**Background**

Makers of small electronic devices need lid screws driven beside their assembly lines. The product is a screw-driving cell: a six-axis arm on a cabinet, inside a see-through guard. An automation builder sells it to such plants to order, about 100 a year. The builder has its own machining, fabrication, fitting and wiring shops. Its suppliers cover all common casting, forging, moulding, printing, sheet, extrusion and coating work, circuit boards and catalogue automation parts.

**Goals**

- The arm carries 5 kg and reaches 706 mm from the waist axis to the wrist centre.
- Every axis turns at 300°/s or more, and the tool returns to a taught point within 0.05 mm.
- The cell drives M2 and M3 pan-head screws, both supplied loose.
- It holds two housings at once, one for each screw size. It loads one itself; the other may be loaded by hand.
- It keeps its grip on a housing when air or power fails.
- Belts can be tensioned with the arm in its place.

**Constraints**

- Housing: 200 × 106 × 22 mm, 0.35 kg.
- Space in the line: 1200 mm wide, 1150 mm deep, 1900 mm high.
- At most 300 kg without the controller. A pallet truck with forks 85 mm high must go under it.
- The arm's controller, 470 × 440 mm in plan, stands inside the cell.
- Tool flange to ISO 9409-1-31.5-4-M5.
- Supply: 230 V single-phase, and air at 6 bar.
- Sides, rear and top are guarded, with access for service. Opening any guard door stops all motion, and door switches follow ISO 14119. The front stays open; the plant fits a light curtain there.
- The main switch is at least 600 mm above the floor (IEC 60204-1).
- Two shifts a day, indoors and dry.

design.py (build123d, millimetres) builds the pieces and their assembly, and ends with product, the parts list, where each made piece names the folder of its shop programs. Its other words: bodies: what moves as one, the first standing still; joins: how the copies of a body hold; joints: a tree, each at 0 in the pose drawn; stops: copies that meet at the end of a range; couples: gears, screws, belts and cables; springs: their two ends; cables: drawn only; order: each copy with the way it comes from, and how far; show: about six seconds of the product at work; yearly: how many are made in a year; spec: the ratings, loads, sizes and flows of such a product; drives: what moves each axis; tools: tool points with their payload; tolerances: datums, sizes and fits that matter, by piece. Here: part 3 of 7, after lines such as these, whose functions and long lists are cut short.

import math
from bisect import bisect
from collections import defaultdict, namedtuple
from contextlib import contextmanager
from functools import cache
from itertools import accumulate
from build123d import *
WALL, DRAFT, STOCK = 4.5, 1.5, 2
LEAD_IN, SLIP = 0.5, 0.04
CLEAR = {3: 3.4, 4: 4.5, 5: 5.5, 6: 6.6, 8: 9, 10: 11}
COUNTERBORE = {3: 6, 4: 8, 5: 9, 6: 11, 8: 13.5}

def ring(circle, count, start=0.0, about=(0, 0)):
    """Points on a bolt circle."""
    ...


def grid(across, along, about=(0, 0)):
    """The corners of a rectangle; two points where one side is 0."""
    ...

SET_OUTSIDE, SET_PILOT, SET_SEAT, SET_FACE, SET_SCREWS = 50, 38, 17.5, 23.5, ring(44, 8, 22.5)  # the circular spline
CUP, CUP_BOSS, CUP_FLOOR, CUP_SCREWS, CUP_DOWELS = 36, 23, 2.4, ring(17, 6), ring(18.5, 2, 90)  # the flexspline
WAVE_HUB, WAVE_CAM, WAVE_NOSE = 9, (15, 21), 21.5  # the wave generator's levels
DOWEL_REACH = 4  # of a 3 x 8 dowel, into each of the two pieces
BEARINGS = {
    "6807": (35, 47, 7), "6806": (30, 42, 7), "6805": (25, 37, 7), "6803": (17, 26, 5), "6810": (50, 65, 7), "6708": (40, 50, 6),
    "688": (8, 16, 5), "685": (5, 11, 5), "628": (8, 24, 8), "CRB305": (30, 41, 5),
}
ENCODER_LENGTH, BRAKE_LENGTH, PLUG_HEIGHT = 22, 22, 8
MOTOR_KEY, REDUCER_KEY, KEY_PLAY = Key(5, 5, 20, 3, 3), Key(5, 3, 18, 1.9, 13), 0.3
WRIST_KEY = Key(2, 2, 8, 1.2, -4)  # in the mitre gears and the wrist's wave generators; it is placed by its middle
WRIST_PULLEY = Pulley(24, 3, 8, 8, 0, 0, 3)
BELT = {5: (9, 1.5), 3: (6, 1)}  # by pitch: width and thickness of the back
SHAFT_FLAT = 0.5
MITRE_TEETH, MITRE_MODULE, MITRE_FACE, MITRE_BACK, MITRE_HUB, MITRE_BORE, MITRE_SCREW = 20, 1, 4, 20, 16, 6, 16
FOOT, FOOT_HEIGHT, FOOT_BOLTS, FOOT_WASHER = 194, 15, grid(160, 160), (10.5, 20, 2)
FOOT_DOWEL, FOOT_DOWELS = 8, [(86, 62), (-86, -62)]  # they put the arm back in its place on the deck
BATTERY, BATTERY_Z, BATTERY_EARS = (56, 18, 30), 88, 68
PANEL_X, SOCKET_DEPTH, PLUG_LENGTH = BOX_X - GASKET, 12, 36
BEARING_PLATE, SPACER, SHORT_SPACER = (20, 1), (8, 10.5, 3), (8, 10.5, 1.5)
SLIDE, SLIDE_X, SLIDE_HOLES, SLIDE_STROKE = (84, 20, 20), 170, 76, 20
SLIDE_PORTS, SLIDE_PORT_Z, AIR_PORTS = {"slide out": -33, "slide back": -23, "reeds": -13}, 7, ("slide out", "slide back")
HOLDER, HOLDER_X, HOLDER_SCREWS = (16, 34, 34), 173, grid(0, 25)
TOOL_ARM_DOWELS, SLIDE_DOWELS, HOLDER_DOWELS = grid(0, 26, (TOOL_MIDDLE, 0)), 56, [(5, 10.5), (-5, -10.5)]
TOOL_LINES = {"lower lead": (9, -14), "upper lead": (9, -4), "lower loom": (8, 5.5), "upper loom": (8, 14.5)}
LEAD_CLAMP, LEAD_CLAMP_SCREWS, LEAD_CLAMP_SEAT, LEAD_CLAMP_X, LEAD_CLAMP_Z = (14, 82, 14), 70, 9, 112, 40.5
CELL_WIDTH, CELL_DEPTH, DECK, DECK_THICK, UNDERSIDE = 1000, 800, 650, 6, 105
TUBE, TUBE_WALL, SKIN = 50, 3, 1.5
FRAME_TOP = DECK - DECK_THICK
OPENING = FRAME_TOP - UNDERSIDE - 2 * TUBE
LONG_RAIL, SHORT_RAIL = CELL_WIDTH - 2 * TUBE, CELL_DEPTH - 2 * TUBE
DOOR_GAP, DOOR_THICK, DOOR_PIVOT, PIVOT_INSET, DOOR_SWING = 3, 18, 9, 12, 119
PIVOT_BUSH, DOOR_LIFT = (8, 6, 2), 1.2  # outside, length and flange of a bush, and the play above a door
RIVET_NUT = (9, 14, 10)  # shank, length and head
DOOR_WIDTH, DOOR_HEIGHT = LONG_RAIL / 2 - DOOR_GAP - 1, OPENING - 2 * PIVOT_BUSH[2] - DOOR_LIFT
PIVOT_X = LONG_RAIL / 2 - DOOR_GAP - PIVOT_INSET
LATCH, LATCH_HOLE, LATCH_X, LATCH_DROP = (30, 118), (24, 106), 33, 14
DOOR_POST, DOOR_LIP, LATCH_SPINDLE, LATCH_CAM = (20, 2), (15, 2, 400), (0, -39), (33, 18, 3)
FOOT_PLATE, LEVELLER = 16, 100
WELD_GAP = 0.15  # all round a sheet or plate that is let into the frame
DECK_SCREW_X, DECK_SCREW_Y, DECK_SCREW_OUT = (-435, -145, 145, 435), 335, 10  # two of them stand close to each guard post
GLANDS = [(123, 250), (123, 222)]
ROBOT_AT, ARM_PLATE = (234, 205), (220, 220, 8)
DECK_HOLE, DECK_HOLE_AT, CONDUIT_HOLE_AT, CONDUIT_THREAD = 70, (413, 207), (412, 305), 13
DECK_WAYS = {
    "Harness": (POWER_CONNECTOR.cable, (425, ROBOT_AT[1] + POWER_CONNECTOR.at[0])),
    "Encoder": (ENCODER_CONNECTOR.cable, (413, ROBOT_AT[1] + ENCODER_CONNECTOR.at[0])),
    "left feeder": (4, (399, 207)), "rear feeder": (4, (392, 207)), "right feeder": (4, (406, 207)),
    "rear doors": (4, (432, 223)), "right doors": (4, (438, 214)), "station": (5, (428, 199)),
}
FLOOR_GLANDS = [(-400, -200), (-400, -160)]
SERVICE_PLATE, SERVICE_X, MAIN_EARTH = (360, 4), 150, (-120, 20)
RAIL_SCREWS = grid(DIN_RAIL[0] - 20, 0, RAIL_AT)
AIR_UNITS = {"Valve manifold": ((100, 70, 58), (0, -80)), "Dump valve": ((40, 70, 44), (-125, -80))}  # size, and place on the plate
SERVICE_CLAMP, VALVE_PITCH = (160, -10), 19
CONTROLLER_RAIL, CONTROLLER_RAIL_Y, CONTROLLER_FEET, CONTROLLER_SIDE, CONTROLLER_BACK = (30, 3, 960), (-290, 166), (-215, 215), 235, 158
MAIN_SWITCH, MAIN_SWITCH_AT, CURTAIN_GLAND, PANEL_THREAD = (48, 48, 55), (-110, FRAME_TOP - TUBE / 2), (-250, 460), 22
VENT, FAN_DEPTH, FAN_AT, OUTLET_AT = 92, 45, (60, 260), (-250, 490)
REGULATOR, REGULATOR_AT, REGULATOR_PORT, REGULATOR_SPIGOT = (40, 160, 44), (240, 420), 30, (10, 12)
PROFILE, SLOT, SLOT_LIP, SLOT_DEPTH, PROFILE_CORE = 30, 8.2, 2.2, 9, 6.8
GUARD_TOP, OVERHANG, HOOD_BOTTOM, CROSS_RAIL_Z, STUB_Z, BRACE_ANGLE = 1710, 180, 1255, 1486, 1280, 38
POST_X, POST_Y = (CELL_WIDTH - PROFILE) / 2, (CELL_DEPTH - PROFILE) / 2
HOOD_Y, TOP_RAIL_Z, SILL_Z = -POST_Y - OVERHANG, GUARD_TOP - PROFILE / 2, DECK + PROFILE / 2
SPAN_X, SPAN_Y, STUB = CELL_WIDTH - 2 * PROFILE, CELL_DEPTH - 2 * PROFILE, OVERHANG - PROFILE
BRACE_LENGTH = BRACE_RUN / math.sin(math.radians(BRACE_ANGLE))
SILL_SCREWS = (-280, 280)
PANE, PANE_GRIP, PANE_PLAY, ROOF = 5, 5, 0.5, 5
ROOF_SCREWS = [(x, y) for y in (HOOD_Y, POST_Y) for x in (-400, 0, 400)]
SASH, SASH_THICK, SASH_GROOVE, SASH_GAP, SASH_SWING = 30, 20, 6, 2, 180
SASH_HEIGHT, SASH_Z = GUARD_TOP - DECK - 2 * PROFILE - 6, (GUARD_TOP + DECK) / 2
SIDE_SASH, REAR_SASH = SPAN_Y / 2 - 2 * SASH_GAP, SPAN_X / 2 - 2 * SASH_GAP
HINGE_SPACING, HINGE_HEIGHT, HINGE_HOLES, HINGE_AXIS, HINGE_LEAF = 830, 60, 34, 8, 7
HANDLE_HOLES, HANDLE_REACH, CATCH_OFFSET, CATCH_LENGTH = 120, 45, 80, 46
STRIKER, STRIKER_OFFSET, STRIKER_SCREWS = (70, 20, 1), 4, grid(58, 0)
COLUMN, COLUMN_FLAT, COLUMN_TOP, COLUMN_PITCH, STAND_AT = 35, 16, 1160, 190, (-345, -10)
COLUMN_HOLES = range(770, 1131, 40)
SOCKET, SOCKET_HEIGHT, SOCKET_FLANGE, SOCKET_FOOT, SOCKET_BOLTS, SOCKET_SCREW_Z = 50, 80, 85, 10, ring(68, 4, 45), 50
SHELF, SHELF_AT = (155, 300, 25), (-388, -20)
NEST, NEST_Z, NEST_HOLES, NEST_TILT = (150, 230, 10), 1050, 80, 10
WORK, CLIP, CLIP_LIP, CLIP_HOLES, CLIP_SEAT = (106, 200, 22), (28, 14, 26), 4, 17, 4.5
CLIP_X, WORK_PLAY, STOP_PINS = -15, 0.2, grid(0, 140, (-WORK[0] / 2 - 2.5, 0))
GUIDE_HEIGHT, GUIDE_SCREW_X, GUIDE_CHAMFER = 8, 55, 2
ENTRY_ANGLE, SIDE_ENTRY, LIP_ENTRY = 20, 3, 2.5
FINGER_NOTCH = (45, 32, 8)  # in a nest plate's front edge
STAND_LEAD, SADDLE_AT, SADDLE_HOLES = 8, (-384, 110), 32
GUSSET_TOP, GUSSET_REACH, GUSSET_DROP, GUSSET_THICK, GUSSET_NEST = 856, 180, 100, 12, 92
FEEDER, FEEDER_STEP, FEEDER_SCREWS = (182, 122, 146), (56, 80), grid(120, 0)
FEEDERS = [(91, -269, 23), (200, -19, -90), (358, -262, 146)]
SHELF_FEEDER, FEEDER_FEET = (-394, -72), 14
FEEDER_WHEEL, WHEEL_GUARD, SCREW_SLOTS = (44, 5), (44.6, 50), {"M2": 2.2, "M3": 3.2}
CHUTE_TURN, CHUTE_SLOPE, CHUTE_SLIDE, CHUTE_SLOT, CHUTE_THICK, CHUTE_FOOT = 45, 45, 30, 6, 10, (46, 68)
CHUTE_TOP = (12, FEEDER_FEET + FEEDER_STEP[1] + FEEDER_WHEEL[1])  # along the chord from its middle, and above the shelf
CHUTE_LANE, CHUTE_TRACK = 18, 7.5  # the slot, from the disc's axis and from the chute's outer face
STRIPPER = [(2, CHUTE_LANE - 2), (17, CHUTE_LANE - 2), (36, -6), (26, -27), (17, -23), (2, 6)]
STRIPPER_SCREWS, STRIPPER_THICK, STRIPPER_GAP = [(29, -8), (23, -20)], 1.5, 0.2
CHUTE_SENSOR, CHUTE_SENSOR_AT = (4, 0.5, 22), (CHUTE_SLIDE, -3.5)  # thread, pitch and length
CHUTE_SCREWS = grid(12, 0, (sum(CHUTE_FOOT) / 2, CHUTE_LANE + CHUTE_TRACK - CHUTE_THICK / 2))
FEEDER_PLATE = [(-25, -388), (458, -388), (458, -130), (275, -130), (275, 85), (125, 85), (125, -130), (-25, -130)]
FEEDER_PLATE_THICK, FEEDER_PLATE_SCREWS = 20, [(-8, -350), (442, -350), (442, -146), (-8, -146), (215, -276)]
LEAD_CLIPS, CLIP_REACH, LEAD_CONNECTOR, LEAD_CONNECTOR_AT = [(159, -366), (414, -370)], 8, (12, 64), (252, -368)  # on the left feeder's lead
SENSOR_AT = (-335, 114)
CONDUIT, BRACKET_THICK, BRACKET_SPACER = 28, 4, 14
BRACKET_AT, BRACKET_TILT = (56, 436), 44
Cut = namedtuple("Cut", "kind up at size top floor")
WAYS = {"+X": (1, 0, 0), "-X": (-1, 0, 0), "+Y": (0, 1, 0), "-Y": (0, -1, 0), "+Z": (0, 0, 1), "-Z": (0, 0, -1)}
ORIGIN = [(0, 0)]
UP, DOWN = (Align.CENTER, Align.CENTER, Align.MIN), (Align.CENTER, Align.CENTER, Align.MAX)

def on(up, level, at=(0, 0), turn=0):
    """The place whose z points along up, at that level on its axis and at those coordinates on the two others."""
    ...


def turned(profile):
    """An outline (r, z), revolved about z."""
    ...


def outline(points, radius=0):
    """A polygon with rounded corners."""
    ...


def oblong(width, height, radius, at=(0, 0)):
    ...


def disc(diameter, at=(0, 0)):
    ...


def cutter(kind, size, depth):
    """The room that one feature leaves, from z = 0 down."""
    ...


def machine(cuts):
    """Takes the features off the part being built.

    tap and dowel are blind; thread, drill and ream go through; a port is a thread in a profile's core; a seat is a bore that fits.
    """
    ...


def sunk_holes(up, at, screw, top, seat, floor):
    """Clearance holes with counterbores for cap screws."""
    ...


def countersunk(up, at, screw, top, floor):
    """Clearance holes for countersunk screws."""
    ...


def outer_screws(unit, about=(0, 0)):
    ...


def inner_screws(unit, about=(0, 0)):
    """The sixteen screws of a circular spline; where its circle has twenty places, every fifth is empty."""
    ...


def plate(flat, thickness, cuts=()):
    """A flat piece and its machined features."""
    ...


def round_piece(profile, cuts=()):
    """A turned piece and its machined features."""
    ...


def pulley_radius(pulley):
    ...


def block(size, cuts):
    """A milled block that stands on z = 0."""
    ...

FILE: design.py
def make_lead_clamp():
    """It presses the tool's four lines, which run along x, onto the face that it stands on."""
    length, width, height = LEAD_CLAMP
    with BuildPart() as part:
        extrude(oblong(length, width, 5), height)
        with BuildSketch(Plane.YZ):
            for d, y in TOOL_LINES.values():
                with Locations((y, 0)):
                    SlotOverall(2 * d - 0.6, d, rotation=90)
        extrude(amount=length, both=True, mode=Mode.SUBTRACT)
        machine(sunk_holes("+Z", grid(0, LEAD_CLAMP_SCREWS), 4, height, LEAD_CLAMP_SEAT, 0))
    return part.part


BRACKET_FEET = [(0, 362), (-52, 312)]  # the foot of the conduit bracket
BRACKET_WIDTH, BRACKET_FLANGE, BRACKET_EYE, BRACKET_HOLE = 54, 54, 31, 25.5


def bracket_feet():
    """Its two screws, in the bracket's own frame, whose x runs along the conduit."""
    frame = (Pos(*BRACKET_AT) * Rot(0, 0, -BRACKET_TILT)).inverse()
    return [tuple((frame * Pos(*at)).position)[:2] for at in BRACKET_FEET]


def bracket_leg(bend):
    """The outline of the leg, up to the bend."""
    (x1, y1), (x2, y2) = bracket_feet()
    half = BRACKET_WIDTH / 2
    return [
        (bend, half), (-40, half), (-40, -half - 20), (x2 - 12, y2 - 9), (x2 + 9, y2 - 9), (x1 + 9, y1 + 6), (-16, -half - 8), (-16, -half),
        (bend, -half)
    ]


def make_conduit_bracket():
    t = BRACKET_THICK
    with BuildPart() as part:
        extrude(outline(bracket_leg(-2 * t)), t)
        with BuildSketch(Plane.XZ):
            with Locations((-2 * t, 2 * t)):
                Circle(2 * t)
                Circle(t, mode=Mode.SUBTRACT)
                Rectangle(2 * t, 2 * t, align=(Align.MIN, Align.MAX), mode=Mode.INTERSECT)
            with Locations((0, 2 * t)):
                Rectangle(t, BRACKET_FLANGE - 2 * t, align=(Align.MAX, Align.MIN))
        extrude(amount=BRACKET_WIDTH / 2, both=True)
        machine([Cut("drill", "+Z", bracket_feet(), CLEAR[4], t, 0), Cut("drill", "+X", [(0, BRACKET_EYE)], BRACKET_HOLE, 0, -t)])
    return part.part


# ================================================================ Cabinet
TUBE_CORNER = 3
BEARER_BOSS = 20


def tube(length, cuts=()):
    """A length of the frame's square tube, along x."""
    with BuildPart() as part:
        with BuildSketch(Plane.YZ):
            RectangleRounded(TUBE, TUBE, TUBE_CORNER)
            Rectangle(TUBE - 2 * TUBE_WALL, TUBE - 2 * TUBE_WALL, mode=Mode.SUBTRACT)
        extrude(amount=length / 2, both=True)
        machine(cuts)
    return part.part


def rivet_nut_holes(up, at):
    side = sum(WAYS[up])
    return [Cut(kind, up, at, size, side * TUBE / 2, side * (TUBE / 2 - TUBE_WALL)) for kind, size in (("drill", RIVET_NUT[0]), ("sink", RIVET_NUT[2]))]


# A long rail has holes for rivet nuts on one side for the deck, and on the other for the doors' pivots.
LONG_RAIL_CUTS = rivet_nut_holes("+Z", [(x, 0) for x in DECK_SCREW_X]) + rivet_nut_holes("-Z", grid(2 * PIVOT_X, 0, (0, DOOR_PIVOT - TUBE / 2)))
SHORT_RAIL_CUTS = rivet_nut_holes("+Z", grid(2 * DECK_SCREW_Y, 0, (0, DECK_SCREW_OUT)))
SWITCH_RAIL_CUTS = [*SHORT_RAIL_CUTS, Cut("drill", "+Y", [(MAIN_SWITCH_AT[0], 0)], PANEL_THREAD + 0.5, TUBE / 2, -TUBE / 2)]
BEARER_CUTS = [Cut("drill", "+Z", [(ROBOT_AT[1] + y, 0) for _, y in FOOT_BOLTS[:2]], BEARER_BOSS + 0.1, TUBE / 2, -TUBE / 2)]


def make_leg():
    return tube(FRAME_TOP - UNDERSIDE)


def make_long_rail():
    return tube(LONG_RAIL, LONG_RAIL_CUTS)


def make_short_rail():
    return tube(SHORT_RAIL, SHORT_RAIL_CUTS)


def make_switch_rail():
    return tube(SHORT_RAIL, SWITCH_RAIL_CUTS)


def make_arm_bearer():
    return tube(SHORT_RAIL, BEARER_CUTS)


BEARER_BOSS_CUTS = [Cut("tap", "+Z", ORIGIN, 10, TUBE, TUBE / 2)]


def make_bearer_boss():
    return plate(disc(BEARER_BOSS), TUBE, BEARER_BOSS_CUTS)


FOOT_PLATE_CUTS = [Cut("thread", "+Z", ORIGIN, 16, FOOT_PLATE, 0)]


def foot_plate_flat():
    inside = TUBE - 2 * TUBE_WALL - 2 * WELD_GAP
    return oblong(inside, inside, 3)


def make_foot_plate():
    return plate(foot_plate_flat(), FOOT_PLATE, FOOT_PLATE_CUTS)


def pierced(sketch, *holes):
    """A flat with round holes, each set given as (places, diameter)."""
    with BuildSketch() as flat:
        add(sketch)
        for places, diameter in holes:
            with Locations(*places):
                Circle(diameter / 2, mode=Mode.SUBTRACT)
    return flat.sketch


def rectangle(width, height):
    return outline([(-width / 2, -height / 2), (width / 2, -height / 2), (width / 2, height / 2), (-width / 2, height / 2)])


def infill(width, height):
    """A sheet for an opening of that size in the frame."""
    return rectangle(width - 2 * WELD_GAP, height - 2 * WELD_GAP)


CABINET_MIDDLE = (FRAME_TOP + UNDERSIDE) / 2


def vented(sketch, at):
    with BuildSketch() as flat:
        add(sketch)
        add(oblong(VENT, VENT, 2, at), mode=Mode.SUBTRACT)
    return flat.sketch


def make_left_skin():
    def local(*points):
        return [(y, z - CABINET_MIDDLE) for y, z in points]

    y, z = REGULATOR_AT
    flat = pierced(
        infill(SHORT_RAIL, OPENING), (local(CURTAIN_GLAND), 12.4),
        (local(*grid(REGULATOR[0] + 14, 0, REGULATOR_AT)), CLEAR[4]), (local((y, z + REGULATOR_PORT)), REGULATOR_SPIGOT[0] + 1)
    )
    return plate(vented(flat, *local(FAN_AT)), SKIN)


def make_right_skin():
    return plate(pierced(infill(SHORT_RAIL, OPENING), ([(y, z - CABINET_MIDDLE) for y, z in GLANDS], 12.4)), SKIN)


def make_rear_skin():
    return plate(vented(infill(LONG_RAIL, OPENING), (OUTLET_AT[0], CABINET_MIDDLE - OUTLET_AT[1])), SKIN)


def make_cabinet_floor():
    return plate(pierced(infill(LONG_RAIL, SHORT_RAIL), (FLOOR_GLANDS, 16.4)), SKIN)


def angle_bar(leg, wall, length, cuts=()):
    """A length of equal angle along z, with its corner on the axis."""
    with BuildPart() as part:
        extrude(outline([(0, 0), (leg, 0), (leg, wall), (wall, wall), (wall, leg), (0, leg)]), length / 2, both=True)
        machine(cuts)
    return part.part


CONTROLLER_RAIL_CUTS = [Cut("thread", "-Y", [(18, z) for z in CONTROLLER_FEET], 5, 0, CONTROLLER_RAIL[1])]


def make_controller_rail():
    return angle_bar(*CONTROLLER_RAIL, CONTROLLER_RAIL_CUTS)


AIR_UNIT_SCREWS = [at for size, about in AIR_UNITS.values() for at in grid(size[0] + 14, 0, about)]
SERVICE_CUTS = [Cut("thread", "+Z", [*RAIL_SCREWS, MAIN_EARTH, *AIR_UNIT_SCREWS, *grid(0, LEAD_CLAMP_SCREWS, SERVICE_CLAMP)], 4, SERVICE_PLATE[1], 0)]


def service_plate_flat():
    return infill(SERVICE_PLATE[0], OPENING)


def make_service_plate():
    return plate(service_plate_flat(), SERVICE_PLATE[1], SERVICE_CUTS)


DOOR_RELIEF = 2 * SKIN + 0.5
DOOR_PIVOT_X = DOOR_WIDTH / 2 - PIVOT_INSET
DOOR_CUTS = [
    Cut("drill", up, [(DOOR_PIVOT_X, DOOR_PIVOT)], PIVOT_BUSH[0] + 0.3, side * DOOR_HEIGHT / 2, side * (DOOR_HEIGHT / 2 - SKIN))
    for up, side in (("+Y", 1), ("-Y", -1))
]


def channel(width):
    """The section through a door: a sheet with both edges folded up."""
    with BuildSketch() as sketch:
        add(oblong(width, 4 * DOOR_THICK, 2 * SKIN, (0, 2 * DOOR_THICK)))
        add(oblong(width - 2 * SKIN, 4 * DOOR_THICK - 2 * SKIN, SKIN, (0, 2 * DOOR_THICK)), mode=Mode.SUBTRACT)
        Rectangle(width, 2 * DOOR_THICK, mode=Mode.INTERSECT)
    return sketch.sketch


LATCH_AT = (LATCH_X - 1 - DOOR_WIDTH / 2, LATCH_DROP)


def latch_hole():
    return oblong(*LATCH_HOLE, 11, LATCH_AT)


def cabinet_door(latch):
    with BuildPart() as part:
        with BuildSketch(Plane.XZ):
            add(channel(DOOR_WIDTH))
        extrude(amount=DOOR_HEIGHT / 2 - DOOR_RELIEF, both=True)
        with BuildSketch(Plane.YZ):
            add(channel(DOOR_HEIGHT))
        extrude(amount=DOOR_WIDTH / 2 - DOOR_RELIEF, both=True)
        if latch:
            extrude(latch_hole(), SKIN, mode=Mode.SUBTRACT)
        machine(DOOR_CUTS)
    return part.part


def make_left_door():
    return cabinet_door(latch=False)


def make_right_door():
    return cabinet_door(latch=True)


DOOR_STOP, DOOR_MAGNET, MAGNET_SCREWS = (120, 40, 3), (13, 20), grid(60, 0)
POST_LENGTH, POST_SCREW = OPENING - 2, 10  # the post is screwed to a stop above and below, so far from the rail


def make_door_stop():
    return plate(pierced(rectangle(*DOOR_STOP[:2]), ([*MAGNET_SCREWS, (0, POST_SCREW - DOOR_STOP[1] / 2)], CLEAR[4])), DOOR_STOP[2])


POST_BACK = SKIN + DOOR_MAGNET[1] + DOOR_STOP[2] + DOOR_POST[0]  # behind the doors' face
DOOR_POST_CUTS = [Cut("drill", "-Y", grid(0, OPENING - 2 * POST_SCREW), CLEAR[4], -DOOR_POST[0] / 2, DOOR_POST[0] / 2)]


def make_door_post():
    side, wall = DOOR_POST
    with BuildPart() as part:
        with BuildSketch():
            RectangleRounded(side, side, wall)
            Rectangle(side - 2 * wall, side - 2 * wall, mode=Mode.SUBTRACT)
        extrude(amount=POST_LENGTH / 2, both=True)
        machine(DOOR_POST_CUTS)
    return part.part


def make_door_lip():
    return angle_bar(*DOOR_LIP)

ARM_BOLTS, ARM_DOWELS = ([(ROBOT_AT[0] + x, ROBOT_AT[1] + y) for x, y in holes] for holes in (FOOT_BOLTS, FOOT_DOWELS))
DECK_ROWS = [[(x, side * (CELL_DEPTH - TUBE) / 2) for x in DECK_SCREW_X] for side in (-1, 1)]
DECK_ROWS += [grid(0, 2 * DECK_SCREW_Y, (side * ((CELL_WIDTH - TUBE) / 2 + DECK_SCREW_OUT), 0)) for side in (-1, 1)]
DECK_SCREWS, POSTS = [at for row in DECK_ROWS for at in row], grid(2 * POST_X, 2 * POST_Y)
SILL_BOLTS = [(side * POST_X, y) for side in (-1, 1) for y in SILL_SCREWS] + [(x, POST_Y) for x in SILL_SCREWS]
COLUMNS = grid(0, COLUMN_PITCH, STAND_AT)
STAND_BOLTS = [(x + u, y + v) for x, y in COLUMNS for u, v in SOCKET_BOLTS]
DECK_CUTS = [
    Cut("thread", "+Z", STAND_BOLTS, 6, DECK_THICK, 0),
    Cut("thread", "+Z", SILL_BOLTS + FEEDER_PLATE_SCREWS, 5, DECK_THICK, 0),
    *countersunk("+Z", DECK_SCREWS, 6, DECK_THICK, 0),
    Cut("ream", "+Z", ARM_DOWELS, FOOT_DOWEL, DECK_THICK, 0),
]


def deck_flat():
    holes = (ARM_BOLTS, 12), (POSTS, CLEAR[8]), ([DECK_HOLE_AT], DECK_HOLE), ([CONDUIT_HOLE_AT], BRACKET_HOLE)
    return pierced(oblong(CELL_WIDTH, CELL_DEPTH, 3), *holes)


def make_deck():
    return plate(deck_flat(), DECK_THICK, DECK_CUTS)


ARM_PLATE_CUTS = [Cut("ream", "+Z", FOOT_DOWELS, FOOT_DOWEL, ARM_PLATE[2], 0)]


def arm_plate_flat():
    return pierced(oblong(*ARM_PLATE[:2], 8), (FOOT_BOLTS, 12))


def make_arm_plate():
    return plate(arm_plate_flat(), ARM_PLATE[2], ARM_PLATE_CUTS)


# ================================================================ Guard
def profile_points():
    """The outline of slotted profile 30 x 30, slot 8."""
    h, mouth = PROFILE / 2, SLOT / 2
    half = [(h - SLOT_DEPTH, 4), (h - 4.7, 8.25), (h - SLOT_LIP, 8.25), (h - SLOT_LIP, mouth), (h, mouth), (h, h - 2), (h - 0.6, h - 0.6)]
    side = [(x, -y) for x, y in half[-2::-1]] + half
    return [point for c, s in ((1, 0), (0, 1), (-1, 0), (0, -1)) for point in [(c * x - s * y, s * x + c * y) for x, y in side]]


def mitre(level, angle):
    """Cuts the part being built off across z at that level; the cut rises with x by the angle."""
    normal = (-math.sin(math.radians(angle)), 0, math.cos(math.radians(angle)))
    split(bisect_by=Plane((0, 0, level), z_dir=normal), keep=Keep.BOTTOM if level > 0 else Keep.TOP)


# A length of profile along z: from, to, its holes, and the angles of its two ends.
Bar = namedtuple("Bar", "start end cuts mitres", defaults=((), (0, 0)))


def extrusion(sketch, bar):
    with BuildPart() as part:
        extrude(sketch, max(-bar.start, bar.end) + PROFILE, both=True)
        mitre(bar.start, bar.mitres[0])
        mitre(bar.end, bar.mitres[1])
        machine(bar.cuts)
    return part.part


def profile(bar):
    return extrusion(pierced(outline(profile_points()), (ORIGIN, PROFILE_CORE)), bar)


SLOT_FLOOR = PROFILE / 2 - SLOT_DEPTH
SILL_SEAT = SLOT_FLOOR - 1


def cross_holes(up, levels, screw=8, seat=SLOT_FLOOR):
    """Counterbored holes across a profile, whose screw heads bear on its core."""
    return sunk_holes(up, [(0, z) for z in levels], screw, sum(WAYS[up]) * PROFILE / 2, sum(WAYS[up]) * seat, -sum(WAYS[up]) * PROFILE / 2)


def rail(length, cuts=()):
    """A profile with both ends tapped M8."""
    return Bar(
        -length / 2, length / 2,
        [*(Cut("port", up, ORIGIN, 8, side * length / 2, side * (length / 2 - 18)) for up, side in (("+Z", 1), ("-Z", -1))), *cuts]
    )


def key_hole(level):
    return Cut("drill", "+X", [(0, level)], 6, PROFILE / 2, -PROFILE / 2)


BRACE_SEAT, BRACE_SCREW_ANGLES = 8, (180 + BRACE_ANGLE, BRACE_ANGLE - 90)


def brace_screws():
    """Where the two screws of a brace bear: one stands square to the stub rail, the other to the post."""
    return [Pos(0, 0, end * BRACE_LENGTH / 2) * Rot(0, angle, 0) * Pos(0, 0, BRACE_SEAT) for end, angle in zip((1, -1), BRACE_SCREW_ANGLES)]


POST_FOOT = Cut("port", "-Z", ORIGIN, 8, 0, PROFILE / 2)  # for a screw through the deck, whose head lies in the leg
FRONT_POST = Bar(0, TOP_RAIL_Z - SILL_Z, [
    POST_FOOT, *cross_holes("-Y", [PROFILE / 2]), *cross_holes("+Y", [STUB_Z - DECK]),
    Cut("port", "+Z", ORIGIN, 8, TOP_RAIL_Z - SILL_Z, TOP_RAIL_Z - SILL_Z - 18)])
REAR_POST = Bar(0, GUARD_TOP - DECK, [
    *cross_holes("+Y", [PROFILE / 2, TOP_RAIL_Z - DECK]), key_hole(PROFILE / 2), key_hole(TOP_RAIL_Z - DECK), POST_FOOT])
HOOD_POST = Bar(0, GUARD_TOP - HOOD_BOTTOM, [
    *cross_holes("-Y", [STUB_Z - HOOD_BOTTOM, TOP_RAIL_Z - HOOD_BOTTOM]), key_hole(TOP_RAIL_Z - HOOD_BOTTOM), key_hole(CROSS_RAIL_Z - HOOD_BOTTOM)])
SIDE_SILL = rail(SPAN_Y, cross_holes("+Y", SILL_SCREWS, 5, SILL_SEAT))
REAR_SILL = rail(SPAN_X, cross_holes("+X", SILL_SCREWS, 5, SILL_SEAT))
CROSS_RAIL = rail(SPAN_X)
TOP_RAIL = rail(SPAN_Y + OVERHANG, cross_holes("+Y", [POST_Y - OVERHANG / 2]))
STUB_RAIL = rail(STUB)
BRACE = Bar(-BRACE_LENGTH / 2, BRACE_LENGTH / 2, (), (90 - BRACE_ANGLE, -BRACE_ANGLE))


def make_front_post():
    return profile(FRONT_POST)


def make_rear_post():
    return profile(REAR_POST)


def make_hood_post():
    return profile(HOOD_POST)


def make_side_sill():
    return profile(SIDE_SILL)


def make_rear_sill():
    return profile(REAR_SILL)


def make_cross_rail():
    return profile(CROSS_RAIL)


def make_top_rail():
    return profile(TOP_RAIL)


def make_stub_rail():
    return profile(STUB_RAIL)


def make_brace():
    with BuildPart() as part:
        add(profile(BRACE))
        with Locations(*brace_screws()):
            Cylinder(COUNTERBORE[5] / 2, PROFILE, align=UP, mode=Mode.SUBTRACT)
            Cylinder(CLEAR[5] / 2, BRACE_SEAT, align=DOWN, mode=Mode.SUBTRACT)
    return part.part


def sash_points():
    """The outline and the four hollows of the door profile, 30 x 20, with a glazing groove in both edges."""
    w, t, g = SASH / 2, SASH_THICK / 2, (PANE + PANE_PLAY) / 2
    half = [(w - 1, -t), (w, 1 - t), (w, -g), (w - SASH_GROOVE, -g), (w - SASH_GROOVE, g), (w, g), (w, t - 1), (w - 1, t)]
    hollow = [(3.5, 4.2), (w - 1.5, 4.2), (w - 1.5, t - 1.5), (3.5, t - 1.5)]
    return half + [(-x, -y) for x, y in half], [[(i * x, j * y) for x, y in hollow] for i in (-1, 1) for j in (-1, 1)]


SASH_PORT = 3.2
SASH_PITCH = SASH_HEIGHT - SASH
SASH_JOINTS = [(0, z) for z in (-SASH_PITCH / 2, 0, SASH_PITCH / 2)]
SASH_SEAT = SASH_GROOVE - SASH / 2
STILE_CUTS = [Cut("bore", "-X", SASH_JOINTS, 8.5, -SASH / 2, SASH_SEAT), Cut("drill", "-X", SASH_JOINTS, 4.5, SASH_SEAT, SASH / 2)]
HINGE_LEVELS = [i * HINGE_SPACING / 2 + j * HINGE_HOLES / 2 for i in (-1, 1) for j in (-1, 1)]


def mitred(length, cuts=()):
    """A side of a door frame, whose inner edge is at +x."""
    return Bar(-length / 2, length / 2, cuts, (45, -45))


def striker_taps(width):
    """A pair at each end, so that one rail serves above and below."""
    places = [(0, end * (width / 2 + SASH_GAP - CATCH_OFFSET) + z) for end in (-1, 1) for z, _ in STRIKER_SCREWS]
    return [Cut("tap", "+Y", places, 4, SASH_THICK / 2, SASH_THICK / 2 - 8)]


HINGE_STILE = mitred(SASH_PITCH, [*STILE_CUTS, Cut("tap", "-Y", [(0, z) for z in HINGE_LEVELS], 5, -SASH_THICK / 2, 4)])
HANDLE_STILE = mitred(SASH_PITCH, [*STILE_CUTS, Cut("drill", "-Y", grid(0, HANDLE_HOLES), CLEAR[5], -SASH_THICK / 2, SASH_THICK / 2)])
SIDE_DOOR_RAIL, REAR_DOOR_RAIL = (mitred(width - SASH, striker_taps(width)) for width in (SIDE_SASH, REAR_SASH))
SIDE_MID_RAIL, REAR_MID_RAIL = (Bar(SASH - width / 2, width / 2 - SASH) for width in (SIDE_SASH, REAR_SASH))


def sash(bar):
    outer, hollows = sash_points()
    with BuildSketch() as sketch:
        add(pierced(outline(outer), (ORIGIN, SASH_PORT)))
        add([outline(hollow) for hollow in hollows], mode=Mode.SUBTRACT)
    return extrusion(sketch.sketch, bar)


def make_hinge_stile():
    return sash(HINGE_STILE)


def make_handle_stile():
    return sash(HANDLE_STILE)


def make_side_door_rail():
    return sash(SIDE_DOOR_RAIL)


def make_rear_door_rail():
    return sash(REAR_DOOR_RAIL)


def make_side_mid_rail():
    return sash(SIDE_MID_RAIL)


def make_rear_mid_rail():
    return sash(REAR_MID_RAIL)


def pane(width, height, sides=SASH_GROOVE - PANE_PLAY, ends=SASH_GROOVE - PANE_PLAY):
    """A pane for an opening of that size, which reaches so far into the grooves at its sides and at its upper and lower ends."""
    return plate(oblong(width + 2 * sides, height + 2 * ends, 1.75 * (sides + ends)), PANE)


HOOD_PANE = (SPAN_X, TOP_RAIL_Z - CROSS_RAIL_Z - PROFILE)
WING_PANE = (STUB, TOP_RAIL_Z - STUB_Z - PROFILE)


def make_side_door_pane():
    return pane(SIDE_SASH - 2 * SASH, SASH_PITCH / 2 - SASH)


def make_rear_door_pane():
    return pane(REAR_SASH - 2 * SASH, SASH_PITCH / 2 - SASH)


def make_hood_pane():
    return pane(*HOOD_PANE, SLOT_DEPTH - PANE_PLAY, PANE_GRIP)


def make_wing_pane():
    return pane(*WING_PANE, PANE_GRIP, SLOT_DEPTH - PANE_PLAY)


ROOF_CUTS = [Cut("drill", "+Z", ROOF_SCREWS, 6.5, ROOF, 0)]


def make_roof_pane():
    return plate(oblong(CELL_WIDTH, CELL_DEPTH + OVERHANG, 3, (0, -OVERHANG / 2)), ROOF, ROOF_CUTS)


def symmetric(half):
    return half + [(x, -y) for x, y in half[::-1]]


# The black strips that close the open slots, and the channels that hold the fixed panes; x = 0 is the face of the profile.
SLOT_COVER = symmetric([(0.8, 5.5), (0, 5.5), (0, 4), (-SLOT_LIP, 4), (-SLOT_LIP, 4.5), (-5, 3.8), (-5, 3), (-0.2, 3)])
GLAZING = symmetric([
    (-PANE_GRIP, PANE / 2), (1.5, PANE / 2), (1, 5.5), (0, 5.5), (0, SLOT / 2), (-SLOT_LIP, SLOT / 2), (-SLOT_LIP, 4.6),
    (-PANE_GRIP - 1.5, 3.8)
])
COVER_LENGTHS = {"Rail strip": SPAN_X, "Post strip": 390, "Brace strip": 160}
GLAZING_LENGTHS = {"Long glazing strip": SPAN_X - 40, "Short glazing strip": WING_PANE[1] - 40}


def strip(points, length):
    with BuildPart() as part:
        extrude(outline(points), length / 2, both=True)
    return part.part


def make_rail_strip():
    return strip(SLOT_COVER, COVER_LENGTHS["Rail strip"])


def make_post_strip():
    return strip(SLOT_COVER, COVER_LENGTHS["Post strip"])


def make_brace_strip():
    return strip(SLOT_COVER, COVER_LENGTHS["Brace strip"])


def make_long_glazing_strip():
    return strip(GLAZING, GLAZING_LENGTHS["Long glazing strip"])


def make_short_glazing_strip():
    return strip(GLAZING, GLAZING_LENGTHS["Short glazing strip"])


# ================================================================ Stand and feeder plate
COLUMN_LENGTH = COLUMN_TOP - DECK
COLUMN_CUTS = [
    Cut("face", "+X", [(0, COLUMN_LENGTH / 2)], (COLUMN, COLUMN_LENGTH + 4), COLUMN / 2, COLUMN_FLAT),
    Cut("tap", "+X", [(0, z - DECK) for z in COLUMN_HOLES], 6, COLUMN_FLAT, COLUMN_FLAT - 14),
    Cut("tap", "+Z", ORIGIN, 8, COLUMN_LENGTH, COLUMN_LENGTH - 18),
]


def make_column():
    return plate(disc(COLUMN), COLUMN_LENGTH, COLUMN_CUTS)


SOCKET_CUTS = [Cut("drill", "-Z", SOCKET_BOLTS, CLEAR[6], 0, SOCKET_FOOT), Cut("thread", "+X", [(0, SOCKET_SCREW_Z)], 6, SOCKET / 2, COLUMN_FLAT)]


def column_socket_profile():
    bore, r, flange = (COLUMN + SLIP) / 2, SOCKET / 2, SOCKET_FLANGE / 2
    return [(bore, 0, LEAD_IN), (flange, 0, LEAD_IN), (flange, SOCKET_FOOT, 1), (r, SOCKET_FOOT, 1), (r, SOCKET_HEIGHT, 1), (bore, SOCKET_HEIGHT, 1)]


def make_column_socket():
    return round_piece(column_socket_profile(), SOCKET_CUTS)


def feeder_screws(x, y, turn):
    return ring(2 * FEEDER_SCREWS[1][0], 2, turn, (x, y))


CHUTE = Pos(SHELF_FEEDER[0], SHELF_FEEDER[1] + (FEEDER[0] - FEEDER_STEP[0]) / 2, COLUMN_TOP + SHELF[2]) * Rot(0, 0, CHUTE_TURN)
CHUTE_BOLTS = [tuple((CHUTE * Pos(*at)).position)[:2] for at in CHUTE_SCREWS]
CHUTE_LEAN = on("-Y", CHUTE_LANE + CHUTE_TRACK, CHUTE_TOP, -CHUTE_SLOPE)  # the chute's own x runs down its slope, and y stands square to it
CHUTE_LENGTH = (CHUTE_FOOT[1] - CHUTE_TOP[0]) / math.cos(math.radians(CHUTE_SLOPE))
CHUTE_THREAD, CHUTE_WALL = 12, CHUTE_TRACK - SCREW_SLOTS["M2"] / 2
CHUTE_CUTS = [
    Cut("face", "+Y", [(CHUTE_LENGTH / 2, CHUTE_THICK / 2)], (CHUTE_LENGTH + 6, CHUTE_THICK + 2), STOCK, 0),
    Cut("pocket", "+Y", [(CHUTE_SLIDE / 2 - 1, CHUTE_TRACK)], (CHUTE_SLIDE + 4, SCREW_SLOTS["M2"], 1), 0, -CHUTE_SLOT),
    Cut("pocket", "+Y", [(2, CHUTE_THICK - 0.5)], (10, 5, 1), 0, -CHUTE_SLOT),  # the disc's rim passes here
]


def chute_flat():
    """As cut, with stock on its slope."""
    (start, top), (heel, toe), fall, deep = CHUTE_TOP, CHUTE_FOOT, math.tan(math.radians(CHUTE_SLOPE)), 15
    side = [
        (start, top + STOCK), (toe, top + STOCK - (toe - start) * fall), (toe, 0), (heel, 0), (heel, top - deep - (heel - start) * fall),
        (start, top - deep)
    ]
    return outline([tuple((CHUTE_LEAN.inverse() * Pos(x, 0, z)).position)[:2] for x, z in side])


def chute_taps():
    return [CHUTE_LEAN.inverse() * on("-Z", 0, at) for at in CHUTE_SCREWS]


def make_screw_chute():
    with BuildPart() as part:
        add(plate(chute_flat(), CHUTE_THICK, CHUTE_CUTS))
        with Locations(*chute_taps()):
            add(cutter("tap", 4, CHUTE_THREAD), mode=Mode.SUBTRACT)
        machine([Cut("thread", "-Z", [CHUTE_SENSOR_AT], CHUTE_SENSOR[0], 0, CHUTE_WALL + 1)])
    return part.part


def make_screw_stripper():
    return plate(pierced(outline(STRIPPER, 1.5), (STRIPPER_SCREWS, CLEAR[3])), STRIPPER_THICK)


def shelf_cuts():
    def local(points):
        return [(x - SHELF_AT[0], y - SHELF_AT[1]) for x, y in points]

    return [
        *sunk_holes("+Z", local(COLUMNS), 8, SHELF[2], SHELF[2] - 9, 0),
        Cut("drill", "+Z", local([*feeder_screws(*SHELF_FEEDER, 90), SENSOR_AT]), CLEAR[5], SHELF[2], 0),
        Cut("drill", "+Z", local(CHUTE_BOLTS), CLEAR[4], SHELF[2], 0),
        Cut("tap", "-Z", local(grid(SADDLE_HOLES, 0, SADDLE_AT)), 4, 0, 9)
    ]


def make_shelf():
    return block(SHELF, shelf_cuts())


GUIDE_Y = WORK[1] / 2 + WORK_PLAY
CLIP_SCREWS, GUIDE_BOLTS = grid(CLIP_HOLES, 2 * GUIDE_Y + CLIP[1], (CLIP_X, 0)), grid(0, 2 * GUIDE_Y + CLIP[1], (GUIDE_SCREW_X, 0))
NEST_CUTS = [
    *sunk_holes("+Z", grid(NEST_HOLES, COLUMN_PITCH), 6, NEST[2], 3.5, 0),
    Cut("thread", "+Z", CLIP_SCREWS + GUIDE_BOLTS, 4, NEST[2], 0),
    Cut("dowel", "+Z", STOP_PINS, 5, NEST[2], NEST[2] - 6.5),
    Cut("pocket", "+Z", [((NEST[0] - FINGER_NOTCH[0]) / 2 + 5, 0)], (FINGER_NOTCH[0] + 10, *FINGER_NOTCH[1:]), NEST[2], -0.3),
]


def make_nest_plate():
    return block(NEST, NEST_CUTS)


# A clamp lies on the side (1 or -1) of its guiding face, which is y = 0; x and z are those of the nest plate's top.
CLIP_REAR, CLIP_FRONT, GUIDE_END, LIP_Z = CLIP_X - CLIP[0] / 2, CLIP_X + CLIP[0] / 2, NEST[0] / 2, WORK[2] + WORK_PLAY
ENTRY_RUN, CHAMFER_START = 1 / math.tan(math.radians(ENTRY_ANGLE)), CLIP_FRONT + 4


def side_entry(side):
    return (GUIDE_END - SIDE_ENTRY * ENTRY_RUN, 0), (GUIDE_END, side * SIDE_ENTRY)


def lip_entry():
    return (CLIP_FRONT - LIP_ENTRY * ENTRY_RUN, LIP_Z), (CLIP_FRONT, LIP_Z + LIP_ENTRY)


def clamp_cuts(side):
    inward, middle, length = "-Y" if side > 0 else "+Y", side * CLIP[1] / 2, GUIDE_END - CLIP_REAR
    return [
        Cut("pocket", inward, [(CLIP_REAR + length / 2, LIP_Z / 2 - 3)], (length + 20, LIP_Z + 6, 8), -side * CLIP_LIP, 0),
        Cut("pocket", "+Z", [((CLIP_FRONT + GUIDE_END) / 2 + 5, middle)], (GUIDE_END - CLIP_FRONT + 10, 3 * CLIP[1], 8), CLIP[2], GUIDE_HEIGHT),
        *sunk_holes("+Z", grid(CLIP_HOLES, 0, (CLIP_X, middle)), 4, CLIP[2], CLIP[2] - CLIP_SEAT, 0),
        *sunk_holes("+Z", [(GUIDE_SCREW_X, middle)], 4, GUIDE_HEIGHT, GUIDE_HEIGHT - CLIP_SEAT, 0),
    ]


PLUNGER_CUTS = [Cut("thread", "+Y", [(CLIP_X, WORK[2] / 2)], 6, CLIP[1], 0)]


def guide_clamp(side, more=()):
    with BuildPart() as part:
        with Locations(((CLIP_REAR + GUIDE_END) / 2, side * (CLIP[1] - CLIP_LIP) / 2)):
            Box(GUIDE_END - CLIP_REAR, CLIP[1] + CLIP_LIP, CLIP[2], align=UP)
        machine([*clamp_cuts(side), *more])
        extrude(outline([*side_entry(side), (GUIDE_END, 0)]), GUIDE_HEIGHT, mode=Mode.SUBTRACT)
        with BuildSketch(Plane.XZ):
            add(outline([*lip_entry(), (CLIP_FRONT, LIP_Z)]))
        extrude(amount=side * CLIP_LIP, mode=Mode.SUBTRACT)
        with BuildSketch(Plane.XY.offset(GUIDE_HEIGHT)):
            SlotCenterPoint((GUIDE_END, -side * LEAD_IN), (CHAMFER_START, -side * LEAD_IN), 2 * (GUIDE_CHAMFER + LEAD_IN))
        extrude(amount=-GUIDE_CHAMFER - 0.2, taper=45, mode=Mode.SUBTRACT)
    return part.part


def make_nest_clamp():
    return guide_clamp(-1)


def make_plunger_clamp():
    return guide_clamp(1, PLUNGER_CUTS)


GUSSET_BACK = 14
GUSSET_SCREWS = [z - GUSSET_TOP for z in COLUMN_HOLES[:2]]


def gusset_flat():
    """From the top of its back edge: x away from the column, y up."""
    fall = GUSSET_REACH * math.tan(math.radians(NEST_TILT))
    return outline([
        (0, 0), (GUSSET_REACH, -fall), (GUSSET_REACH, -fall - 7), (GUSSET_BACK + 3, -35), (GUSSET_BACK, -38), (GUSSET_BACK, -GUSSET_DROP),
        (0, -GUSSET_DROP)
    ])


def gusset_taps():
    return [Pos(0, 0, GUSSET_THICK / 2) * Rot(0, 0, -NEST_TILT) * on("+Y", 0, (GUSSET_NEST + side * NEST_HOLES / 2, 0)) for side in (-1, 1)]


GUSSET_CUTS = [Cut("drill", "-X", [(y, GUSSET_THICK / 2) for y in GUSSET_SCREWS], CLEAR[6], 0, GUSSET_BACK)]
GUSSET_THREAD = 10


def make_gusset():
    with BuildPart() as part:
        add(plate(gusset_flat(), GUSSET_THICK, GUSSET_CUTS))
        with Locations(*gusset_taps()):
            add(cutter("tap", 6, GUSSET_THREAD), mode=Mode.SUBTRACT)
    return part.part


FEEDER_BOLTS = [at for feeder in FEEDERS for at in feeder_screws(*feeder)]
FEEDER_PLATE_CUTS = [
    *countersunk("+Z", FEEDER_PLATE_SCREWS, 5, FEEDER_PLATE_THICK, 0), *countersunk("-Z", FEEDER_BOLTS, 5, 0, FEEDER_PLATE_THICK),
    Cut("tap", "+Z", LEAD_CLIPS, 4, FEEDER_PLATE_THICK, FEEDER_PLATE_THICK - 9)
]


def feeder_plate_flat():
    return outline(FEEDER_PLATE, 5)


def make_feeder_plate():
    return plate(feeder_plate_flat(), FEEDER_PLATE_THICK, FEEDER_PLATE_CUTS)


# ================================================================ Bought parts
CAP_HEAD = {3: (5.5, 2.5), 4: (7, 3), 5: (8.5, 4), 6: (10, 5), 8: (13, 6), 10: (16, 8)}  # head and key
BUTTON_HEAD = {3: 5.7, 4: 7.6, 5: 9.5, 6: 10.5, 8: 14}
NUTS = {4: (7, 3.2), 12: (18, 6), 16: (24, 14.8), 25: (32, 6)}  # across flats, height


def hexagon(across_flats):
    with BuildSketch() as sketch:
        RegularPolygon(across_flats / 2, 6, major_radius=False)
    return sketch.sketch


def screw(standard, d, length):
    r, key = d / 2, 0.55 * d
    head = {
        "ISO4762": lambda: [(CAP_HEAD[d][0] / 2, 0), (CAP_HEAD[d][0] / 2, d, d / 10), (0, d)],
        "ISO7380": lambda: [
            (BUTTON_HEAD[d] / 2, 0), (BUTTON_HEAD[d] / 2, 0.1 * d), (0.36 * BUTTON_HEAD[d], 0.4 * d), (0.36 * d, 0.55 * d), (0, 0.55 * d)
        ],
        "ISO10642": lambda: [(1.12 * d, 0), (0, 0)],
        "ISO4026": lambda: [(0, 0)],
        "TAPPING": lambda: [(0.95 * d, 0), (0.95 * d, 0.83 * d, d / 3), (0, 0.83 * d)],
    }[standard]()
    with BuildPart() as part:
        add(turned([(0, -length), (r, -length, min(0.12 * d, 0.6)), (r, -0.62 * d if standard == "ISO10642" else 0), *head]))
        with BuildSketch(Plane.XY.offset(head[-1][1])):
            add(hexagon(CAP_HEAD[d][1] if standard == "ISO4762" else key))
        extrude(amount=-0.42 * d, mode=Mode.SUBTRACT)
    return part.part


def nut(d, height=None):
    return plate(pierced(hexagon(NUTS[d][0]), (ORIGIN, d)), height or NUTS[d][1])


def washer(bore, outside, thickness):
    return turned([(bore / 2, 0), (outside / 2, 0), (outside / 2, thickness), (bore / 2, thickness)])


def slot_nut():
    """For slot 8; z = 0 is the face of the profile and x runs along the slot."""
    with BuildPart() as part:
        with BuildSketch(Plane.YZ):
            add(outline([(y, z) for z, y in symmetric([(-0.5, 3.9), (-SLOT_LIP, 3.9), (-SLOT_LIP, 7.8), (-4.7, 7.8), (-7, 5.5)])]))
        extrude(amount=6, both=True)
        Hole(2.5)
    return part.part


def bearing_ring(name, outer):
    bore, outside, width = BEARINGS[name]
    middle = bore + 0.32 * (outside - bore)
    r, far = (middle / 2 + 0.05, outside / 2) if outer else (middle / 2, bore / 2)
    return turned([(far, 0), (r, 0), (r, width / 2 - 0.6), (r + 0.6, width / 2), (r, width / 2 + 0.6), (r, width), (far, width)])


def lip_seal(bore, outside, width):
    r, rim = bore / 2, outside / 2
    return turned([(rim, 0), (rim, width), (r + 0.6, width), (r, 0.6), (r + 1, 0.4), (r + 1.4, width - 1), (rim - 1, width - 1), (rim - 1, 0)])


def race_line(unit, gap):
    """The parting between the races of a crossed roller bearing, round its rollers."""
    r, z = unit.body / 2 + gap, unit.thick / 2
    return [(r, z - 2.5 - gap), (r + 2.5 + gap, z), (r, z + 2.5 + gap)]


def outer_race(unit):
    r = unit.body / 2 + 0.05
    edge = [
        (unit.flange / 2, unit.thick, LEAD_IN), (unit.flange / 2, 3), (r, 3), *race_line(unit, 0.05), (r, unit.thick - 3),
        (r + 3, unit.thick - 3), (r + 3, unit.thick)
    ]
    return round_piece(edge, [Cut("drill", "+Z", outer_screws(unit), CLEAR[unit.screw], unit.thick, 0)])


def reducer_seal(unit):
    with BuildPart() as part:
        with Locations((0, 0, unit.thick - 3)):
            add(lip_seal(unit.body, unit.body + 6.1, 3))
    return part.part


def flexspline(unit):
    r = unit.spline / 2
    edge = [
        (unit.flange / 2, 0, LEAD_IN), (unit.flange / 2, 3), (unit.body / 2, 3), (unit.body / 2, 1), (r + 0.8, 1),
        (r + 0.8, unit.length - 2), (r, unit.length - 2), (r, 0)
    ]
    return round_piece(edge, [Cut("drill", "+Z", outer_screws(unit), CLEAR[unit.screw], 3, 0)])


def spline_threads(unit):
    return [Cut("thread", "+Z", inner_screws(unit), unit.screw, unit.length, unit.length - 10)]


def circular_spline(unit):
    r, teeth, outside = unit.spline / 2 + 0.9, unit.length - 12, unit.body / 2
    edge = [(outside, 3.5), *race_line(unit, 0), (outside, unit.length, LEAD_IN), (r, unit.length), (r, teeth), (r + 1.2, teeth), (r + 1.2, 3.5)]
    return round_piece(edge, spline_threads(unit))


def wave_generator(unit):
    shaft, bore, cam, end = unit.shaft / 2, unit.bore / 2, unit.spline / 2 - 0.1, unit.length + unit.nose
    edge = [
        (bore, -unit.tail), (shaft, -unit.tail, LEAD_IN), (shaft, 0), (shaft + 1.5, 0), (shaft + 1.5, unit.length - 11), (cam, unit.length - 11), (cam, unit.length - 3),
        (shaft + 1.5, unit.length - 3), (shaft + 1.5, unit.length), (shaft, unit.length), (shaft, end, LEAD_IN), (bore, end),
    ]
    if unit.tail > unit.nose:
        return round_piece(edge, [Cut("face", "+X", [(0, -unit.tail / 2)], (20, 8), shaft, shaft - SHAFT_FLAT)])
    return keyed_shaft(edge, REDUCER_KEY, key_seat(REDUCER_KEY, unit.shaft, unit.length))


def key_seat(key, shaft, face=0):
    """Where a key lies in a shaft that runs along z."""
    return on("+X", shaft / 2 - key.sunk, (0, face + key.start + key.length / 2))


def parallel_key(key):
    with BuildPart() as part:
        with BuildSketch():
            SlotOverall(key.length, key.width)
        extrude(amount=key.height)
    return part.part


def keyed_shaft(profile, key, seat):
    with BuildPart() as part:
        add(turned(profile))
        with Locations(seat):
            add(parallel_key(key), mode=Mode.SUBTRACT)
    return part.part


def set_circular_spline():
    teeth, pilot = CUP / 2 + 0.1, SET_SEAT - 2
    edge = [
        (teeth, pilot), (SET_PILOT / 2, pilot, 0.3), (SET_PILOT / 2, SET_SEAT), (SET_OUTSIDE / 2, SET_SEAT, 0.3), (SET_OUTSIDE / 2, SET_FACE, 0.3),
        (teeth, SET_FACE)
    ]
    return round_piece(edge, [Cut("drill", "+Z", SET_SCREWS, CLEAR[3], SET_FACE, SET_SEAT)])


def set_flexspline():
    bore, cup, wall, mouth = BEARINGS["685"][1] / 2, CUP / 2, 0.5, SET_FACE - 0.5
    edge = [
        (bore, 0, 0.3), (CUP_BOSS / 2, 0), (CUP_BOSS / 2, CUP_FLOOR - wall), (cup, CUP_FLOOR - wall), (cup, mouth), (cup - wall, mouth),
        (cup - wall, CUP_FLOOR), (bore, CUP_FLOOR)
    ]
    return round_piece(edge, [Cut("drill", "+Z", CUP_SCREWS, CLEAR[4], CUP_FLOOR, 0), Cut("ream", "+Z", CUP_DOWELS, 3, CUP_FLOOR, 0)])


def hub_keyway(bore):
    """The room for a wrist key in a hub along z."""
    with BuildPart() as part:
        Box(bore / 2 + WRIST_KEY.height / 2, WRIST_KEY.width, SET_FACE, align=(Align.MIN, Align.CENTER, Align.MIN))
    return part.part


def set_wave_generator():
    bore, cam, (start, end), nose = WRIST_PULLEY.bore / 2, CUP / 2 - 0.6, WAVE_CAM, SPACER[1] / 2
    with BuildPart() as part:
        add(turned([(bore, WAVE_HUB), (7, WAVE_HUB), (7, start), (cam, start, LEAD_IN), (cam, end), (nose, end), (nose, WAVE_NOSE), (bore, WAVE_NOSE)]))
        add(hub_keyway(WRIST_PULLEY.bore), mode=Mode.SUBTRACT)
    return part.part


def motor_section(motor):
    """The motor's case, with its corners relieved for the screws."""
    with BuildSketch() as sketch:
        Rectangle(motor.square, motor.square)
        Circle(motor.circle / 2 + 1, mode=Mode.INTERSECT)
        with Locations(*ring(motor.circle + 2, 4, 45)):
            Circle(1.4 * motor.screw, mode=Mode.SUBTRACT)
    return sketch.sketch


def motor_stator(motor):
    """The flange face is z = 0 and the shaft points up."""
    rear = ENCODER_LENGTH + BRAKE_LENGTH - motor.length
    with BuildPart() as part:
        with BuildSketch():
            Rectangle(motor.square, motor.square)
            Circle(motor.square * 2 / 3, mode=Mode.INTERSECT)
        extrude(amount=-motor.flange)
        extrude(motor_section(motor), rear)
        Cylinder(motor.pilot / 2, 2.5, align=UP)
        machine([
            Cut("drill", "+Z", ring(motor.circle, 4, 45), CLEAR[motor.screw], 0, -motor.flange),
            Cut("bore", "+Z", ORIGIN, motor.shaft + 0.06, 3, rear),
            Cut("bore", "+Z", ORIGIN, motor.square / 2 + 1, -motor.flange, rear),
        ])
    return part.part


def motor_rotor(motor):
    r, magnets, front, rear = motor.shaft / 2, motor.square / 4, -motor.flange - 0.1, ENCODER_LENGTH + BRAKE_LENGTH - motor.length + 0.1
    end = ENCODER_LENGTH / 2 - motor.length
    edge = [(0, end), (r, end), (r, rear), (magnets, rear), (magnets, front), (r, front), (r, motor.reach, LEAD_IN), (0, motor.reach)]
    if motor.square > 50:
        return keyed_shaft(edge, MOTOR_KEY, key_seat(MOTOR_KEY, motor.shaft))
    return round_piece(edge, [Cut("face", "+X", [(0, motor.reach)], (20, 1.3 * motor.reach), r, r - SHAFT_FLAT)])


def motor_brake(motor):
    return plate(pierced(motor_section(motor), (ORIGIN, motor.shaft + 0.06)), BRAKE_LENGTH)


def motor_plugs(motor):
    """Where the power lead and the encoder lead enter their plugs, in the motor's frame."""
    if motor.square > 50:
        return [(0, side * 8, -motor.length - PLUG_HEIGHT) for side in (-1, 1)]
    return [(side * 5, motor.square / 2, ENCODER_LENGTH - 5 - motor.length) for side in (-1, 1)]


def motor_encoder(motor):
    """The encoder's cap, which stands on z = 0, with the two keyed plugs."""
    with BuildPart() as part:
        extrude(motor_section(motor), ENCODER_LENGTH)
        machine([Cut("bore", "+Z", ORIGIN, motor.shaft + 1, ENCODER_LENGTH, ENCODER_LENGTH / 2 - 1)])
        plugs = [(x, y, z + motor.length) for x, y, z in motor_plugs(motor)]
        if motor.square > 50:
            with Locations(*plugs):
                Box(16, 12, PLUG_HEIGHT, align=UP)
        else:
            machine([
                Cut("face", "+Y", [(0, ENCODER_LENGTH / 2)], (motor.square, 2 * ENCODER_LENGTH), motor.square / 2, motor.square / 2 - PLUG_HEIGHT)
            ])
            with Locations(*plugs):
                Box(9, PLUG_HEIGHT, 9, align=(Align.CENTER, Align.MAX, Align.CENTER))
    return part.part


def belt_outline(a, b, centres):
    """What a band encloses that is drawn round a circle of radius a at the origin and one of radius b on x."""
    sin = (a - b) / centres
    cos = math.sqrt(1 - sin * sin)
    with BuildSketch() as sketch:
        with BuildLine():
            ThreePointArc((a * sin, a * cos), (-a, 0), (a * sin, -a * cos))
            Line((a * sin, -a * cos), (centres + b * sin, -b * cos))
            ThreePointArc((centres + b * sin, -b * cos), (centres + b, 0), (centres + b * sin, b * cos))
            Line((centres + b * sin, b * cos), (a * sin, a * cos))
        make_face()
    return sketch.sketch


def belt(driver, driven, centres):
    """From the driven pulley at the origin to the motor's on x."""
    width, thick = BELT[driver.pitch]
    with BuildPart() as part:
        for extra, mode in ((thick, Mode.ADD), (0.02, Mode.SUBTRACT)):
            extrude(belt_outline(pulley_radius(driven) + extra, pulley_radius(driver) + extra, centres), width / 2, both=True, mode=mode)
    return part.part


def mitre_gear():
    """The apex of the pitch cone is the origin, and the hub lies above it."""
    pitch, root2 = MITRE_TEETH * MITRE_MODULE / 2, math.sqrt(2)
    inner = 1 - MITRE_FACE / (pitch * root2)
    tip, heel = (pitch + MITRE_MODULE / root2, pitch - MITRE_MODULE / root2), (MITRE_HUB / 2, 2 * pitch - MITRE_HUB / 2)
    blank = [
        (MITRE_BORE / 2, MITRE_BACK), (MITRE_HUB / 2, MITRE_BACK), heel, tip, (tip[0] * inner, tip[1] * inner),
        (heel[0] * inner, heel[1] * inner), (MITRE_BORE / 2, heel[1] * inner)
    ]
    flank = symmetric([(-1.25, 0.5), (-0.6, 0.64), (0, 0.88), (0.6, 1.2), (1.3, 1.65)])  # height over the pitch cone and half the gap, in modules
    gap = [Vector(pitch + h * MITRE_MODULE / root2, w * MITRE_MODULE, pitch - h * MITRE_MODULE / root2) for h, w in flank]
    with BuildPart() as part:
        add(turned(blank))
        with PolarLocations(0, MITRE_TEETH):
            add(Solid.make_loft([Wire.make_polygon([p * share for p in gap]) for share in (inner - 0.1, 1.05)], ruled=True), mode=Mode.SUBTRACT)
        add(hub_keyway(MITRE_BORE), mode=Mode.SUBTRACT)
        machine(MITRE_THREADS)
    return part.part


MITRE_THREADS = [Cut("thread", "+X", [(0, MITRE_SCREW)], 3, MITRE_HUB / 2, MITRE_BORE / 2 + 0.5)]


def harness_socket(connector):
    r = connector.thread / 2
    with BuildPart() as part:
        add(plate(pierced(oblong(connector.flange, connector.flange, 3), (grid(connector.pitch, connector.pitch), CLEAR[3])), 3))
        add(turned([(0, -SOCKET_DEPTH), (r, -SOCKET_DEPTH), (r, 16), (0, 16)]))
    return part.part


def harness_plug(connector):
    r = connector.thread / 2
    return turned([(0, 16), (r, 16), (r, 7), (r + 3, 7), (r + 3, 26, 1), (r, 26), (r, 30), (r - 5, PLUG_LENGTH), (0, PLUG_LENGTH)])

def battery_pack():
    with BuildPart() as part:
        Box(BATTERY[0], BATTERY[1], BATTERY[2], align=UP)
        fillet(part.edges().filter_by(Axis.X).group_by(Axis.Z)[-1], 8)
        add(plate(pierced(oblong(BATTERY_EARS + 10, 12, 3), (grid(BATTERY_EARS, 0), CLEAR[3])), 3))
    return part.part


SPACER_THREADS = [Cut("thread", "+Z", ORIGIN, 4, BRACKET_SPACER, BRACKET_SPACER - 9)]


def hex_spacer():
    with BuildPart() as part:
        add(plate(hexagon(7), BRACKET_SPACER, SPACER_THREADS))
        Cylinder(2, 12, align=DOWN)
    return part.part


def gland(thread, across_flats, length, bore, reach=8):
    r = across_flats / 2
    with BuildPart() as part:
        add(turned([(0, -reach), (thread / 2, -reach), (thread / 2, 5.5), (r + 0.8, 5.5), (r + 0.8, length - 5), (0.8 * r, length), (0, length)]))
        extrude(hexagon(across_flats), 3.5)
        Hole(bore / 2)
    return part.part


def grommet():
    r, under = DECK_HOLE / 2, -DECK_THICK - 2
    bores = [Cut("drill", "+Z", [(x - DECK_HOLE_AT[0], y - DECK_HOLE_AT[1])], d, 2, under) for d, (x, y) in DECK_WAYS.values()]
    return round_piece([(0, 2), (r + 4, 2, 1), (r + 4, 0), (r, 0), (r, -DECK_THICK), (r + 0.8, -DECK_THICK), (r, under), (0, under)], bores)


TABLE_LENGTH, SLIDE_BED = 22, 13
TABLE_THREADS = [Cut("thread", "+Z", HOLDER_SCREWS, 3, SLIDE[2], SLIDE_BED - 1)]
SLIDE_THREADS = [
    Cut("thread", up, [(SLIDE_PORTS[port], SLIDE_PORT_Z) for port in AIR_PORTS], 3, side * SLIDE[1] / 2, side * (SLIDE[1] / 2 - 5))
    for up, side in (("+Y", 1), ("-Y", -1))
]


def dovetail(play):
    return [(y, z + play / 2) for z, y in symmetric([(SLIDE_BED, 5 + play), (SLIDE_BED + 3.5, 7 + play)])]


def slide_body():
    """An air slide with its guide; the table stands back, against the rear stop."""
    front = HOLDER_X - SLIDE_X + TABLE_LENGTH / 2 + SLIDE_STROKE
    run = TABLE_LENGTH + SLIDE_STROKE
    with BuildPart() as part:
        Box(SLIDE[0], SLIDE[1], SLIDE[2] - 1, align=UP)
        machine([
            Cut("face", "+Z", [(front - run / 2, 0)], (run, 2 * SLIDE[1]), SLIDE[2], SLIDE_BED),
            *sunk_holes("+Z", grid(SLIDE_HOLES, 0), 3, SLIDE[2], 6, 0),
            Cut("drill", "-Z", grid(SLIDE_DOWELS, 0), 3, 0, DOWEL_REACH + 0.5),
            *SLIDE_THREADS,
        ])
        with BuildSketch(Plane.YZ.offset(front)):
            add(outline(dovetail(0)))
        extrude(amount=-run)
    return part.part


def slide_table():
    half, low = HOLDER[1] / 2, SLIDE_BED + 0.05
    with BuildPart() as part:
        with BuildSketch(Plane.YZ):
            add(outline([(half, low), *dovetail(0.1), (-half, low), (-half, SLIDE[2]), (half, SLIDE[2])]))
        extrude(amount=TABLE_LENGTH / 2, both=True)
        machine([*TABLE_THREADS, Cut("drill", "+Z", HOLDER_DOWELS, 3, SLIDE[2], SLIDE[2] - DOWEL_REACH)])
    return part.part
